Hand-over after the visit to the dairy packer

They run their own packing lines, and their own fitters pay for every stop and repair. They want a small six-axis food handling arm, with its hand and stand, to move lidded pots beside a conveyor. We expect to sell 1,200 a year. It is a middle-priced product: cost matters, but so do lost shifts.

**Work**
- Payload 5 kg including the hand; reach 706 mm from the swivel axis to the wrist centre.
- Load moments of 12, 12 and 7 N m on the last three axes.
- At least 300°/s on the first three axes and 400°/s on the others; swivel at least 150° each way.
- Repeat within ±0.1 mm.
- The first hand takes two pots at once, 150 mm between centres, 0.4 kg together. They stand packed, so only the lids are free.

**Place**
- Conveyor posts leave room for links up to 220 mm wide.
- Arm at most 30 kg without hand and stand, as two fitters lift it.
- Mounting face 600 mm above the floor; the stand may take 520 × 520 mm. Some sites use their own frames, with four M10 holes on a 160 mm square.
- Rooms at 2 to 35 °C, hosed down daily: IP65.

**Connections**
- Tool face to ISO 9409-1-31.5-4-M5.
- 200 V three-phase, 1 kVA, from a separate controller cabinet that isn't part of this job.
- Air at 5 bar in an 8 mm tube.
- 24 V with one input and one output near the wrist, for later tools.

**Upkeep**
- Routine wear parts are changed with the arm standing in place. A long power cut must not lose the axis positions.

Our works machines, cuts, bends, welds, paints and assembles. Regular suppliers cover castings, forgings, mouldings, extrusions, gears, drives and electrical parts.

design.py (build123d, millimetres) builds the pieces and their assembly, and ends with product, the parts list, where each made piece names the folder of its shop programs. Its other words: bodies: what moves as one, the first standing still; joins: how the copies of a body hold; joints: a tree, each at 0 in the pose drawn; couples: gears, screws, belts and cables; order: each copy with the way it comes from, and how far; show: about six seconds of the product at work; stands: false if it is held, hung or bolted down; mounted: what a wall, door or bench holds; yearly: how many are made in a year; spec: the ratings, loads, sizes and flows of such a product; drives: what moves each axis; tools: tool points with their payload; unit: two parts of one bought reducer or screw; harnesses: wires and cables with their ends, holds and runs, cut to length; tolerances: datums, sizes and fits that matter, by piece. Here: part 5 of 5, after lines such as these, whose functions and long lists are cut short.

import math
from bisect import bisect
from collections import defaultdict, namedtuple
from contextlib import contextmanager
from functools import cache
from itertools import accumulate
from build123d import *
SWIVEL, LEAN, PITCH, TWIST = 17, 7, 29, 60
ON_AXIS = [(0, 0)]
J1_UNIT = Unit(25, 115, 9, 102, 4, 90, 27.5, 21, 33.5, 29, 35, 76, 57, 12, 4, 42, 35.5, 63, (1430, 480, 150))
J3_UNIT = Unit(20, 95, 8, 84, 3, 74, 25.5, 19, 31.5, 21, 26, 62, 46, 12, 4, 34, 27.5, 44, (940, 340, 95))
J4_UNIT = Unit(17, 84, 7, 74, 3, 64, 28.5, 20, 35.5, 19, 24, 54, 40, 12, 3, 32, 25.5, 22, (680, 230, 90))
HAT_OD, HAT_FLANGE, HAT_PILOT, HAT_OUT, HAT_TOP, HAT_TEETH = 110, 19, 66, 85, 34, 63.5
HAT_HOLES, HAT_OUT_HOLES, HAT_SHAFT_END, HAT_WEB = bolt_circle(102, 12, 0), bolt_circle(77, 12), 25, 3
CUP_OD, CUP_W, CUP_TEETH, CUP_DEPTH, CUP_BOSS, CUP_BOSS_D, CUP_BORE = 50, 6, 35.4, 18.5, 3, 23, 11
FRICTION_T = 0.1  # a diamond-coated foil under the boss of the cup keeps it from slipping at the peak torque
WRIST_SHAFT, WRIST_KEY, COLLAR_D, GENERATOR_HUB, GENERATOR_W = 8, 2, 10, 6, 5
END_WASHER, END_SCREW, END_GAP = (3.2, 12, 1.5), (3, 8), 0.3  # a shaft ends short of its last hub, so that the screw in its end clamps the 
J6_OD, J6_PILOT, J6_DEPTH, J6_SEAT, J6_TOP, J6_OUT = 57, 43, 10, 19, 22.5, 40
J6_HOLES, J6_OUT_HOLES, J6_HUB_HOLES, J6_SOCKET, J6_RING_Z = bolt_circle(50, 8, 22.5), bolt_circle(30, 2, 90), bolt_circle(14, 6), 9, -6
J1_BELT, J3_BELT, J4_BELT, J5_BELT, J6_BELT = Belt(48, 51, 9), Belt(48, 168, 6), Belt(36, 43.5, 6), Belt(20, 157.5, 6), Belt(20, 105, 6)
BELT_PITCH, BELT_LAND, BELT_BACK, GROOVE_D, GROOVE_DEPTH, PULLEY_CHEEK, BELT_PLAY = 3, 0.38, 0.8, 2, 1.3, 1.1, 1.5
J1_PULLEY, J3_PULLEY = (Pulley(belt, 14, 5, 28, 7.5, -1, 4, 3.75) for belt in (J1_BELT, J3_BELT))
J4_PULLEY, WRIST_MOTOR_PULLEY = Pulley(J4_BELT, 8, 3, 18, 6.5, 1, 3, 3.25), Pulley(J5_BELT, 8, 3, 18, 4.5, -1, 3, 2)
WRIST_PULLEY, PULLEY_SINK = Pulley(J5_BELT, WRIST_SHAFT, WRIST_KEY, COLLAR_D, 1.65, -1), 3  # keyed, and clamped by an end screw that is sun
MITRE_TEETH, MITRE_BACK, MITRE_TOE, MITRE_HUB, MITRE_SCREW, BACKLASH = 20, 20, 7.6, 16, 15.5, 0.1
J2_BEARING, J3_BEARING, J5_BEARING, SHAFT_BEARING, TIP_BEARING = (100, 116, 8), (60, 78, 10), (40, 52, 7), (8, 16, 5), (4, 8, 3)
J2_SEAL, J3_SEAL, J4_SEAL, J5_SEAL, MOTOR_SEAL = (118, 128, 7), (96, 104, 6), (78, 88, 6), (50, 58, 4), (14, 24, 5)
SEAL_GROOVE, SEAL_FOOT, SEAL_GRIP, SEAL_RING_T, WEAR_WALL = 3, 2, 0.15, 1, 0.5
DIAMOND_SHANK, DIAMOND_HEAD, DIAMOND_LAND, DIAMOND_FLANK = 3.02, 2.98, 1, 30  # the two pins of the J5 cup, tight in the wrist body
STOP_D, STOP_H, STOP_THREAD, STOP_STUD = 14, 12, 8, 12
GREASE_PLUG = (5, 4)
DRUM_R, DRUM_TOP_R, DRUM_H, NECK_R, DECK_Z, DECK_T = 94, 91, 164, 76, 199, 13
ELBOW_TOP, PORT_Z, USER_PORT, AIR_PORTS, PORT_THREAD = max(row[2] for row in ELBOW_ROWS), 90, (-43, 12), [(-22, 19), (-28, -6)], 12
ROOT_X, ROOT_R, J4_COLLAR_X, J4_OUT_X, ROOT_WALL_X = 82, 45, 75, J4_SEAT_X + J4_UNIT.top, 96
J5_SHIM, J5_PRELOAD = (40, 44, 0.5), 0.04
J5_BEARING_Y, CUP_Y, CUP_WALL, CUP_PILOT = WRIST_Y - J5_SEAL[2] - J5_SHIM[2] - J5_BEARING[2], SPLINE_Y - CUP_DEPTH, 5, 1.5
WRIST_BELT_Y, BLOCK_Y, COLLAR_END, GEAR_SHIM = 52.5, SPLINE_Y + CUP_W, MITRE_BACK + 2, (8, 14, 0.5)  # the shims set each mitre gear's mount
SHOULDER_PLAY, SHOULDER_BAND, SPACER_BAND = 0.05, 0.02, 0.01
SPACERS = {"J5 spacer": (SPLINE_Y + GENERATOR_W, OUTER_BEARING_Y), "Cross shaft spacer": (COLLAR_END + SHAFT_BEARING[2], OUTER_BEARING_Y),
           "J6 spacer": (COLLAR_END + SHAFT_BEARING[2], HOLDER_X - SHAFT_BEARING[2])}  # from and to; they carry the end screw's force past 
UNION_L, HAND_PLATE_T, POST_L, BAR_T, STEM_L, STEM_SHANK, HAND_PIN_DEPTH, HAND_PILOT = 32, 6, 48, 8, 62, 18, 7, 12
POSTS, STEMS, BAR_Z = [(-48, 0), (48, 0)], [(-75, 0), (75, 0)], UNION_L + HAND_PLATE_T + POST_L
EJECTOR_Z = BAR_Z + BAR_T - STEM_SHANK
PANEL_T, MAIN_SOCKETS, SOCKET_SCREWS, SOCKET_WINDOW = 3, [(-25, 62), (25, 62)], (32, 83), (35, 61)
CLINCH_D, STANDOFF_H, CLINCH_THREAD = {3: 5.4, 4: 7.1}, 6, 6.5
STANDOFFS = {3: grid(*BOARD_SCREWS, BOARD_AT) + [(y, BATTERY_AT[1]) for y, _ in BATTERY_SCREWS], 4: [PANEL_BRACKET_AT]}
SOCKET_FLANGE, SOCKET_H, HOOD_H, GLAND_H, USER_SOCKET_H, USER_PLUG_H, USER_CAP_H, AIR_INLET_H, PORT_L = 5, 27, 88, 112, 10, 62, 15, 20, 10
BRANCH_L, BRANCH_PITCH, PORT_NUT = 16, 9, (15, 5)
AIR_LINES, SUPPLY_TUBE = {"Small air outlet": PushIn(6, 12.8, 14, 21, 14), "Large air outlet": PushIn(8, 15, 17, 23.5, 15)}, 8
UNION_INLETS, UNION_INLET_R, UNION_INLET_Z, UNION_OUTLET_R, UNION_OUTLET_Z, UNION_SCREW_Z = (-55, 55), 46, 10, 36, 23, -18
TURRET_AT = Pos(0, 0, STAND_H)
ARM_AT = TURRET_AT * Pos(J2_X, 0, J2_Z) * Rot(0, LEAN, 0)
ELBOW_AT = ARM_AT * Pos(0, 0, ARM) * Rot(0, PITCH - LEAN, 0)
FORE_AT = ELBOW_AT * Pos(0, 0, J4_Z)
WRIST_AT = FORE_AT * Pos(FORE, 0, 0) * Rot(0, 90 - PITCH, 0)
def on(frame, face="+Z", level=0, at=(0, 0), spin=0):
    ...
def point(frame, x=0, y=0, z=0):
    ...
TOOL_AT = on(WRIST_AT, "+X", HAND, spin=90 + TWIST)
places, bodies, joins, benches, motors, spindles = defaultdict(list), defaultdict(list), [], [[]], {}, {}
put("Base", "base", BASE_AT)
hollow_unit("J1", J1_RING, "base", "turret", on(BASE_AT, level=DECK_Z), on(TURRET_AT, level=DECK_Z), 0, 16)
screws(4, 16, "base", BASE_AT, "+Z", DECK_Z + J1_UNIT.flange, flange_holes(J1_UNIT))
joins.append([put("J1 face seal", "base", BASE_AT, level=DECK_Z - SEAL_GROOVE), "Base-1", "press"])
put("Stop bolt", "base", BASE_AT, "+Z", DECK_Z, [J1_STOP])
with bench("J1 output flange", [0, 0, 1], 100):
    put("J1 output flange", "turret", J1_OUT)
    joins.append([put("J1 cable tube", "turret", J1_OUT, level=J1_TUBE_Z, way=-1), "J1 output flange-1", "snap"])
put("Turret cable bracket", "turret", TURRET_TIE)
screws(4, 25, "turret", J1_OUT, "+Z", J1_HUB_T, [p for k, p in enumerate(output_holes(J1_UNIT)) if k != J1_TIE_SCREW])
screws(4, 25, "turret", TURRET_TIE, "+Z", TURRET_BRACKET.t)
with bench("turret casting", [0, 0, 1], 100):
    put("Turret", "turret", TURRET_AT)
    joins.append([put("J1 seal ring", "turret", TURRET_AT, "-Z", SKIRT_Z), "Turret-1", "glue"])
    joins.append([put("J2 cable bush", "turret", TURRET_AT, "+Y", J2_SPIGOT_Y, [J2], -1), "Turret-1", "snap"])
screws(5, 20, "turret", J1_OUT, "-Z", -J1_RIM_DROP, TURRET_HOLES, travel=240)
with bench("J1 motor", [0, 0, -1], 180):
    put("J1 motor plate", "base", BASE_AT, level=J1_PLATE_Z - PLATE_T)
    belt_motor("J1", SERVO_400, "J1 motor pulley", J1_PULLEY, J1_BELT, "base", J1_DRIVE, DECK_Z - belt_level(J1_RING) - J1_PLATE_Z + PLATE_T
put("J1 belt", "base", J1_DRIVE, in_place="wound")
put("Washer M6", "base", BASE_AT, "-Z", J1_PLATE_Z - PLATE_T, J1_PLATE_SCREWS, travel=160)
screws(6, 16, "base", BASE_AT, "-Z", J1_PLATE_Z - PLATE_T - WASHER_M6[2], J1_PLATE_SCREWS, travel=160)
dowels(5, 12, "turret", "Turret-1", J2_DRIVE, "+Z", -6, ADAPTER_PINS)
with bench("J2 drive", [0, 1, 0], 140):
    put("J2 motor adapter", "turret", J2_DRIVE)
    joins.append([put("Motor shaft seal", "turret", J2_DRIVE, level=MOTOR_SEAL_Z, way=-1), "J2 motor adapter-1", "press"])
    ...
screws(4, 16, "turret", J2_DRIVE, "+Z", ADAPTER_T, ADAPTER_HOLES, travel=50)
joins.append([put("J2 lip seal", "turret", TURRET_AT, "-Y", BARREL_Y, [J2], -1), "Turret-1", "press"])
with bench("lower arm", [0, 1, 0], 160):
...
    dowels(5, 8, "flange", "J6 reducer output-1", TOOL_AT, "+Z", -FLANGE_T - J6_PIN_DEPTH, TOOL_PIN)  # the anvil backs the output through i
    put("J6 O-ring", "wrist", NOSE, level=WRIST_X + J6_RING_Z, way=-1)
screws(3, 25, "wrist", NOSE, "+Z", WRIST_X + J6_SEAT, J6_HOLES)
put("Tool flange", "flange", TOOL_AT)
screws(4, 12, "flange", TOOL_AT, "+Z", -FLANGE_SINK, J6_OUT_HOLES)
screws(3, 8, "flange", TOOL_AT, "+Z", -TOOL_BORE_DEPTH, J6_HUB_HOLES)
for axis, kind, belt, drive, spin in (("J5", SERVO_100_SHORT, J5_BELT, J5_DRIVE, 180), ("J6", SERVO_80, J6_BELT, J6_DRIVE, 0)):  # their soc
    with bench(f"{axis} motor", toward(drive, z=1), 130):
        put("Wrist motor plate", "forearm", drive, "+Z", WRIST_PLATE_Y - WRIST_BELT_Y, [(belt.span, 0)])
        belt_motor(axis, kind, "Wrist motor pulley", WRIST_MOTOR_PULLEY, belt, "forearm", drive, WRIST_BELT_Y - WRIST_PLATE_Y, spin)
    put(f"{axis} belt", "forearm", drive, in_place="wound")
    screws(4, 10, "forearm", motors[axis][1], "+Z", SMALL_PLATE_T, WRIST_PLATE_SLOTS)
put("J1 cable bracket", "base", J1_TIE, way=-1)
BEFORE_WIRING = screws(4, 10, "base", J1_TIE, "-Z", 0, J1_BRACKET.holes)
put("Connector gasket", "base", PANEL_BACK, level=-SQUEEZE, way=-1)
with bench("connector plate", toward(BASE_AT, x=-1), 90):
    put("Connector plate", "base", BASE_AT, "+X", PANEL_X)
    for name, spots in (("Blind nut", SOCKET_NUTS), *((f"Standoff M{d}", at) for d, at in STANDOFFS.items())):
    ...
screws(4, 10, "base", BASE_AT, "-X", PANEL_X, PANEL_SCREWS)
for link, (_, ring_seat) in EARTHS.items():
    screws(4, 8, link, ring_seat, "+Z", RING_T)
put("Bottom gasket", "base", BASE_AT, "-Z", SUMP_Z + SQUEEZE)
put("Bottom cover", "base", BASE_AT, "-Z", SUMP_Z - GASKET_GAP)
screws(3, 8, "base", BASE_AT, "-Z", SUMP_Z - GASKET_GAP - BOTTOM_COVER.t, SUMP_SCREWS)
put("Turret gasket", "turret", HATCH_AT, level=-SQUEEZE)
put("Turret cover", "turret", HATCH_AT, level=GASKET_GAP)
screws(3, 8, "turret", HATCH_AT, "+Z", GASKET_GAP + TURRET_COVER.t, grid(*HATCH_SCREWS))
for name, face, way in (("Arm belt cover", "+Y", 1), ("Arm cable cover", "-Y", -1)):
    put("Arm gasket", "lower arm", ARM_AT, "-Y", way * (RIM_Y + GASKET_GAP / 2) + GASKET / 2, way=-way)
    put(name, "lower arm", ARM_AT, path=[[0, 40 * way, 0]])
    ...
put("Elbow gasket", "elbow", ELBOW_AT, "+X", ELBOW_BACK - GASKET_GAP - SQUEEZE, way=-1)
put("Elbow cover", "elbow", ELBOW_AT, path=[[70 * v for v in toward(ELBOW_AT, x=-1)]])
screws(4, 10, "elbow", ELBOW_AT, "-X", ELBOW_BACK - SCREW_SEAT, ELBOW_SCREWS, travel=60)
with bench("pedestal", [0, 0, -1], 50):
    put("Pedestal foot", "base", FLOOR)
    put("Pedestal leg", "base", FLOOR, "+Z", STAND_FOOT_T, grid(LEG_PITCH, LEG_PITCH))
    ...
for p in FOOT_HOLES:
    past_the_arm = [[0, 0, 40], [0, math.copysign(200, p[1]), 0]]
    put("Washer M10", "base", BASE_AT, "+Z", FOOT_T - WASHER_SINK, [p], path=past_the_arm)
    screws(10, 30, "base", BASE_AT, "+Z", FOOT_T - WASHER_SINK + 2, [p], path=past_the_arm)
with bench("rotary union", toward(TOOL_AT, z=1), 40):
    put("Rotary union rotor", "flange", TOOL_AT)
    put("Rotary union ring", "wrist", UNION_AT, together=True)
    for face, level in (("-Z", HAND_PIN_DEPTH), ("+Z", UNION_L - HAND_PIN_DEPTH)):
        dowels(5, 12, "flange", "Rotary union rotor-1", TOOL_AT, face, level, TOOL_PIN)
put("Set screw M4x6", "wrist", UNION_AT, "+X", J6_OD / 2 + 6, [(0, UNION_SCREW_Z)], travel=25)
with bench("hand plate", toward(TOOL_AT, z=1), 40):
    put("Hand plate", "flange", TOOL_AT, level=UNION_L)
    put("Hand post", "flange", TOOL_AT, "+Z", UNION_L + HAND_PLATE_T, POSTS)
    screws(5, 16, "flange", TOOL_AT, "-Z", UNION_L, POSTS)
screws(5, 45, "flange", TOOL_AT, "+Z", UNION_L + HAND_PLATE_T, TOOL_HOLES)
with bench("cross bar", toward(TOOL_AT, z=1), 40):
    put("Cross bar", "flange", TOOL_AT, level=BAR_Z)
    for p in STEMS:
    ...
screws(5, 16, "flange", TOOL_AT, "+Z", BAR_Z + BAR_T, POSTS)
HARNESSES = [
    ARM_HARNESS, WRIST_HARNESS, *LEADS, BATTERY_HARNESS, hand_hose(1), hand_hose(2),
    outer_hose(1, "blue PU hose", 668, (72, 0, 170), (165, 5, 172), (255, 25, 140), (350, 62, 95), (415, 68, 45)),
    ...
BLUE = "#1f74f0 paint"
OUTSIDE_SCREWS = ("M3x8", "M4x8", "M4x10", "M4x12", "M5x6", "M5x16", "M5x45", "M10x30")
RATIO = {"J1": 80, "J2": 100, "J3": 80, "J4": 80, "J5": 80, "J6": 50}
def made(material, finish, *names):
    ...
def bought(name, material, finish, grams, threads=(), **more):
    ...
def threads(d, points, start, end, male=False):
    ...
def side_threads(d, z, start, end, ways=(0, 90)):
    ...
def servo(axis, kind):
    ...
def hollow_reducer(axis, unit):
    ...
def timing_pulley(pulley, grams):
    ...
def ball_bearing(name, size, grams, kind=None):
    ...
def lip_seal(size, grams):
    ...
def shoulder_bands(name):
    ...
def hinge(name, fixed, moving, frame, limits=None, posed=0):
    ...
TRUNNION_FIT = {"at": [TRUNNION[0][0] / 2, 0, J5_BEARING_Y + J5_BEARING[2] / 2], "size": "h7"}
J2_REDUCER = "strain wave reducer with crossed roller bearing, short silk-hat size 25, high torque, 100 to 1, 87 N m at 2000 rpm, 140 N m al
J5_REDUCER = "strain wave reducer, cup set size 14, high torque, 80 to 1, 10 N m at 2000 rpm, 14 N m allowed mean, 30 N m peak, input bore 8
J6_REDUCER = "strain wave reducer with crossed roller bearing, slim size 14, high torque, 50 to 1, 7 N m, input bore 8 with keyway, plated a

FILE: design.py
MAIN_CONNECTOR = "heavy-duty connector set size 10 B, 42 crimp contacts and earth, 250 V 10 A, with flange gasket, IP65"
UNION = "rotary union for two air lines, ISO 9409-1-31.5, with pilot and pin hole on both faces, push-in inlets for a 6 and an 8 mm tube, push-in outlets for 4 mm"
USER_CONNECTOR, CUP = "circular connector M12, 8 pins, metal, with sealing ring, IP67 mated or not", "bellows suction cup 20 mm, food-grade silicone, on M5 nipple"

product = {
    "name": "Small six-axis food handling arm, 5 kg, 706 mm",
    "yearly": 1200,
    "pieces": {
        **made("aluminium A356", BLUE, "Base", "Turret", "Lower arm", "Arm support", "Elbow housing", "Forearm", "Wrist body"),
        **made("aluminium A380", BLUE, "Arm belt cover", "Arm cable cover", "Forearm cover", "Elbow cover"),
        **made("rubber NBR", "black rubber", "Arm gasket", "Forearm gasket", "Elbow gasket", "Turret gasket", "Bottom gasket", "Connector gasket"),
        **made("aluminium 6061-T6", "aluminium", "J1 output flange", "J2 motor adapter", "J1 reducer pulley", "J3 reducer pulley", "J4 reducer pulley",
               "J5 bearing block", "J6 bearing holder", "Hand plate", "Cross bar"),
        **made("aluminium 6061-T6", "dark grey anodised aluminium", "J6 cartridge", "Hand post", "Suction stem"),
        **made("acetal (POM)", "white plastic", "J1 cable tube", "J4 cable tube"),
        **made("steel C45", "bright steel", "J5 input shaft", "J6 cross shaft", "J6 input shaft"),
        **made("mild steel S235", "zinc steel", "J1 motor plate", "J3 motor plate", "J4 motor plate", "Wrist motor plate", "Connector plate"),
        **made("stainless steel 304", "stainless steel", "J5 sleeve", "Tool flange", "Turret cover", "Bottom cover", "Small cable bracket", "Turret cable bracket",
               "Base cable bracket", "J1 cable bracket", "Pedestal top", "Pedestal foot", "Pedestal panel", "Pedestal strip", "Pedestal door", "Pedestal leg"),
        **made("stainless spring steel 301", "stainless steel", "J1 seal ring", "J2 seal ring", "J3 seal ring"),
        **made("FR4", "green", "Battery board"),
        **made("acetal (POM)", "white plastic", "J2 cable bush", "J3 cable bush"),
        **made("rubber NBR", "black rubber", "J1 face seal", "J2 face seal", "J3 face seal"),
        **{name: entry for axis, (kind, _) in motors.items() for name, entry in servo(axis, kind).items()},
        **hollow_reducer("J1", J1_UNIT), **hollow_reducer("J3", J3_UNIT), **hollow_reducer("J4", J4_UNIT),
        "J2 reducer housing": bought(J2_REDUCER, "alloy steel", "grey steel", 700),
        "J2 reducer output": bought(J2_REDUCER, "bearing steel", "bright steel", 430, threads(4, HAT_OUT_HOLES, HAT_TOP, HAT_TOP - 9)),
        "J2 wave generator": bought(J2_REDUCER, "bearing steel", "bright steel", 200),
        "J5 circular spline": bought(J5_REDUCER, "alloy steel", "grey steel", 42),
        "J5 flexspline": bought(J5_REDUCER, "alloy steel", "bright steel", 18),
        "J5 wave generator": bought(J5_REDUCER, "bearing steel", "bright steel", 35),
        "J6 reducer housing": bought(J6_REDUCER, "alloy steel", "dark grey steel", 260),
        "J6 reducer output": bought(J6_REDUCER, "bearing steel", "bright steel", 110, threads(4, J6_OUT_HOLES, J6_TOP, J6_TOP - 8) + threads(3, J6_HUB_HOLES, J6_TOP, J6_TOP - 8)),
        "J6 wave generator": bought(J6_REDUCER, "bearing steel", "bright steel", 35),
        "J1 motor pulley": timing_pulley(J1_PULLEY, 56), "J3 motor pulley": timing_pulley(J3_PULLEY, 45), "J4 motor pulley": timing_pulley(J4_PULLEY, 22),
        "Wrist motor pulley": timing_pulley(WRIST_MOTOR_PULLEY, 6), "Wrist pulley": timing_pulley(WRIST_PULLEY, 6),
        **{f"{axis} belt": bought(f"timing belt HTD 3M, {belt.width} wide, endless, {belt.teeth * BELT_PITCH + 2 * belt.span:.0f} long", "rubber", "black rubber", 5, flexible=True)
           for axis, belt in (("J1", J1_BELT), ("J3", J3_BELT), ("J4", J4_BELT), ("J5", J5_BELT), ("J6", J6_BELT))},
        "Mitre gear": bought("mitre gear module 1, 20 teeth, bore 8 with keyway, case hardened and lapped", "case-hardened steel", "dark grey steel", 18,
                             side_threads(3, MITRE_SCREW, WRIST_SHAFT / 2, MITRE_HUB / 2)),
        **ball_bearing("J2 support bearing", J2_BEARING, 140), **ball_bearing("J3 support bearing", J3_BEARING, 105), **ball_bearing("J5 bearing", J5_BEARING, 33),
        **ball_bearing("Shaft bearing", SHAFT_BEARING, 4, "BEARING 688"), **ball_bearing("Tip bearing", TIP_BEARING, 0.7, "miniature ball bearing MR84, 4 x 8 x 3"),
        "J2 lip seal": lip_seal(J2_SEAL, 12), "J3 lip seal": lip_seal(J3_SEAL, 7), "J4 lip seal": lip_seal(J4_SEAL, 7), "J5 lip seal": lip_seal(J5_SEAL, 3),
        "Motor shaft seal": lip_seal(MOTOR_SEAL, 3),
        **{f"{axis} wear sleeve": bought(f"shaft wear sleeve {size[0] - 2 * WEAR_WALL:.0f} x {size[0]}, hardened stainless, plunge ground Ra 0.4", "stainless steel", "bright steel", grams)
           for axis, size, grams in (("J2", J2_SEAL, 13), ("J3", J3_SEAL, 12), ("J4", J4_SEAL, 7), ("J5", J5_SEAL, 3))},
        "J5 shim": bought("precision shim ring {} x {} x {}, stainless, in steps of 0.02".format(*J5_SHIM), "stainless steel", "bright steel", 1),
        "J5 friction shim": bought(f"friction shim for a size 14 cup, {CUP_BORE} x {CUP_BOSS_D} x {FRICTION_T}, steel foil with diamond in nickel, friction 0.4 or more", "steel", "nickel", 0.2),
        "Gear shim": bought("shim ring {} x {} x {}, steel, DIN 988".format(*GEAR_SHIM), "steel", "bright steel", 0.4),
        **{name: bought(f"spacer for a bearing's inner ring, {WRIST_SHAFT} x {COLLAR_D} x {end - start:.0f}, steel, faces ground to +-{SPACER_BAND}", "steel", "bright steel", round(0.22 * (end - start), 1))
           for name, (start, end) in SPACERS.items()},
        **{f"Parallel key 2x{length}": bought(f"parallel key DIN6885 A 2 x 2 x {length}, steel C45", "steel C45", "bright steel", 0.03 * length) for length in (6, 8)},
        "End washer": bought("hardened washer {} x {} x {}".format(*END_WASHER), "steel C45", "blackened steel", 1.2),
        "End screw": {"bought": "ISO7380 M{}x{}".format(*END_SCREW), "finish": "blackened steel"},
        "Grease plug": bought("hexagon socket screw plug M{} x {}, stainless, with thread sealant".format(*GREASE_PLUG), "stainless steel", "stainless steel", 0.5,
                              threads(GREASE_PLUG[0], ON_AXIS, 0, -GREASE_PLUG[1], True)),
        "J2 O-ring": bought("ORING 63x1.5", "rubber NBR", "black rubber", 0.5), "J6 O-ring": bought("ORING 40x1.5", "rubber NBR", "black rubber", 0.3),
        "Holder O-ring": bought("ORING 19x1.5", "rubber NBR", "black rubber", 0.15),
        "Fork cap": bought("end cover seal 47 x 5, nitrile on steel", "rubber NBR", "black rubber", 12),
        "Stop bolt": bought("stop bolt M8 x 12, class 12.9, plated, with a urethane-covered head 14 x 12", "alloy steel", "black rubber", 14, threads(STOP_THREAD, ON_AXIS, 0, -STOP_STUD, True)),
        "Main socket": bought(MAIN_CONNECTOR, "aluminium", "light grey paint", 90), "Socket insert": bought(MAIN_CONNECTOR, "PC", "grey plastic", 55),
        "Main plug": bought(MAIN_CONNECTOR, "aluminium", "light grey paint", 220),
        "User socket": bought(USER_CONNECTOR, "brass", "nickel", 16, threads(PORT_THREAD, ON_AXIS, 0, -PORT_L, True)),
        "User plug": bought(USER_CONNECTOR, "brass", "nickel", 45), "User cap": bought(USER_CONNECTOR, "brass", "nickel", 7),
        "Air inlet": bought("push-in bulkhead union M12 x 1, 4 mm tube inside, 8 mm outside, self-sealing", "brass", "brass", 32, threads(PORT_THREAD, ON_AXIS, 0, -PORT_L, True)),
        "Air branch": bought("plug-in Y branch, stem 4 mm, for two 4 mm tubes", "PBT", "black plastic", 4),
        "Port plug": bought("blanking plug M12 x 1, self-sealing", "brass", "brass", 40, threads(PORT_THREAD, ON_AXIS, 0, -PORT_L, True)),
        "Port nut": bought("bulkhead lock nut M12 x 1, 15 across flats", "brass", "nickel", 3, threads(PORT_THREAD, ON_AXIS, 0, PORT_NUT[1])),
        **{name: bought(f"push-in banjo bulkhead elbow M12 x 1, hollow bolt for a 5 mm hexagon key, 4 mm tube inside, {size.tube} mm tube outside, self-sealing", "brass", "nickel", grams,
                        threads(PORT_THREAD, ON_AXIS, 0, -PORT_L, True)) for (name, size), grams in zip(AIR_LINES.items(), (26, 36))},
        "Vacuum ejector": bought("in-line vacuum ejector M5, push-in for 4 mm tube", "brass", "nickel", 13, threads(5, ON_AXIS, 0, -4, True)),
        "Cup nipple": bought(CUP, "stainless steel", "stainless steel", 3, threads(5, ON_AXIS, 0, -4, True)), "Suction cup": bought(CUP, "silicone", "dark grey rubber", 2),
        "Rotary union rotor": bought(UNION, "aluminium", "dark grey anodised aluminium", 150),
        "Rotary union ring": bought(UNION, "aluminium", "dark grey anodised aluminium", 95, side_threads(4, UNION_SCREW_Z, J6_OD / 2, J6_OD / 2 + 6, [0])),
        "Battery": bought("primary lithium battery ER6 3.6 V 2 Ah in a holder, with leads", "PP", "#503080 plastic", 24),
        **{f"Standoff M{d}": bought(f"blind self-clinching standoff M{d} x 9", "steel", "zinc steel", d / 2, threads(d, ON_AXIS, STANDOFF_H, STANDOFF_H - CLINCH_THREAD)) for d in STANDOFFS},
        "Blind nut": bought("blind self-clinching nut M4", "steel", "zinc steel", 1.3, threads(4, ON_AXIS, -PANEL_T, CLINCH_THREAD - PANEL_T)),
        "Tie mount": bought("screw-on cable tie mount M4, nylon", "PA6", "white plastic", 1),
        **{name: {"bought": "ISO2338 " + name.split()[-1]} for name in places if name.startswith("Dowel")},  # m6, so they are tight in their reamed holes
        "Diamond pin": bought(f"diamond locating pin, shank {DIAMOND_SHANK} x {CUP_WALL}, head {DIAMOND_HEAD} x {CUP_BOSS}, hardened and ground", "tool steel", "bright steel", 0.4),
        "Nut M10": {"bought": "ISO4032 M10", "finish": "stainless steel"}, "Washer M10": {"bought": "ISO7089 M10", "finish": "stainless steel"},
        **{f"Washer M{d}": {"bought": f"ISO7089 M{d}", "finish": "zinc steel"} for d in (5, 6)},
        **{name: {"bought": "ISO4762 " + name.split()[-1], "finish": "stainless steel" if name.split()[-1] in OUTSIDE_SCREWS else "blackened steel"} for name in places if name.startswith("Screw")},
        **{name: {"bought": "ISO4026 " + name.split()[-1]} for name in places if name.startswith("Set screw")},
    },
    "bodies": dict(bodies),
    "joins": joins,
    "tolerances": {"J5 sleeve": {"features": [TRUNNION_FIT]}, "J6 cartridge": {"features": [TRUNNION_FIT, *shoulder_bands("J6 cartridge")]},
                   "J6 bearing holder": {"features": shoulder_bands("J6 bearing holder")}},
    "joints": [
        hinge("J1", "base", "turret", on(TURRET_AT, level=DECK_Z), (-170, 170), -SWIVEL),
        hinge("J2", "turret", "lower arm", on(ARM_AT, "+Y"), (-65, 150), LEAN),
        hinge("J3", "lower arm", "elbow", on(ELBOW_AT, "-Y"), (-70, 190), LEAN - PITCH),
        hinge("J4", "elbow", "forearm", on(FORE_AT, "+X", J4_OUT_X), (-190, 190)),
        hinge("J5", "forearm", "wrist", on(WRIST_AT, "-Y"), (-125, 125), PITCH - 90),
        hinge("J6", "wrist", "flange", TOOL_AT, (-360, 360), TWIST),
        *[hinge(name, fixed, name, frame) for name, (fixed, frame) in spindles.items()],
    ],
    "couples": [
        *[{"follows": f"{axis} input", "drive": axis, "ratio": -RATIO[axis], "between": [f"{axis} reducer input-1", f"{axis} reducer output-1"], "unit": True} for axis in ("J1", "J3", "J4")],
        *[{"follows": f"{axis} rotor", "drive": f"{axis} input", "between": [f"{axis} motor pulley-1", f"{axis} reducer pulley-1"], "belt": f"{axis} belt-1"} for axis in ("J1", "J3", "J4")],
        {"follows": "J2 rotor", "drive": "J2", "ratio": RATIO["J2"] + 1, "between": ["J2 wave generator-1", "J2 reducer output-1"], "unit": True},  # the flexspline is held
        {"follows": "J5 input", "drive": "J5", "ratio": RATIO["J5"], "between": ["J5 wave generator-1", "J5 flexspline-1"], "unit": True},  # the two axes point opposite ways
        {"follows": "J5 rotor", "drive": "J5 input", "between": ["Wrist motor pulley-1", "Wrist pulley-1"], "belt": "J5 belt-1"},
        {"follows": "J6 input", "drive": "J6", "ratio": -RATIO["J6"], "between": ["J6 wave generator-1", "J6 reducer output-1"], "unit": True},
        {"follows": "J6 cross shaft", "drive": "J6 input", "ratio": -1, "between": ["Mitre gear-1", "Mitre gear-2"]},
        # the cross shaft runs in the forearm's cartridge, so the J6 motor also turns one degree for each degree of J5; its hinge is listed on the wrist
        {"follows": "J6 rotor", "drive": "J6 cross shaft", "between": ["Wrist motor pulley-2", "Wrist pulley-2"], "belt": "J6 belt-1"},
    ],
    # each rating is the lesser of the reducer's and of the motor's torque times ratio and an efficiency of 0.7; J5's lies under the mean torque that its set allows
    "drives": [{"joint": axis, "by": [f"{axis} motor stator-1", f"{axis} motor rotor-1"], "rated": rated, "peak": peak, "speed": speed, "brake": True, **({"with": "J5"} if axis == "J6" else {})}
               for axis, rated, peak, speed in (("J1", 63, 137, 376), ("J2", 87, 204, 350), ("J3", 44, 96, 400), ("J4", 17, 43, 450), ("J5", 12, 30, 450), ("J6", 7, 18, 720))],
    "tools": [{"on": "Tool flange-1", "at": point(TOOL_AT), "payload_kg": 5}],
    "harnesses": HARNESSES,
    "order": benches[0],
    "show": [
        {"move": {"J2": 14, "J3": 1, "J5": 13}, "seconds": 0.7},
        {"move": {"J2": -8, "J3": 10, "J5": -18}, "seconds": 0.7},
        {"move": {"J1": 100, "J2": 12, "J3": 30, "J5": -18, "J6": -250}, "seconds": 1.2},
        {"move": {"J2": 32, "J3": 32, "J5": 0}, "seconds": 0.7},
        {"move": {"J1": -75, "J2": -20, "J3": 35, "J4": 100, "J5": 100, "J6": 120}, "seconds": 1.7},
        {"move": {"J1": 0, "J2": 0, "J3": 0, "J4": 0, "J5": 0, "J6": 0}, "seconds": 1.2},
    ],
    "stands": False,
    "mounted": ["Pedestal foot-1"],
    # 27 kg for the arm; 1.3 kg for hand and plugs and 38 kg for the pedestal are estimates
    "spec": {"grams": 27000 + 1300 + 38000, "volts": 200, "watts": 1000, "ip": 65, "mates": [["Tool flange-1", "PCD 31.5"], ["Base-1", "holes 160"]],
             "loads": [{"joint": axis, "newton_metres": moment} for axis, moment in (("J4", 12), ("J5", 12), ("J6", 7))],
             # from each cup to its ejector; the 0.8 bar are below the atmosphere
             "flows": [{"of": "air", "bar": 0.8, "in": point(TOOL_AT, *p, BAR_Z + BAR_T + STEM_L + 6), "out": point(TOOL_AT, *p, EJECTOR_Z - 5), "bore": 2} for p in STEMS]},
}
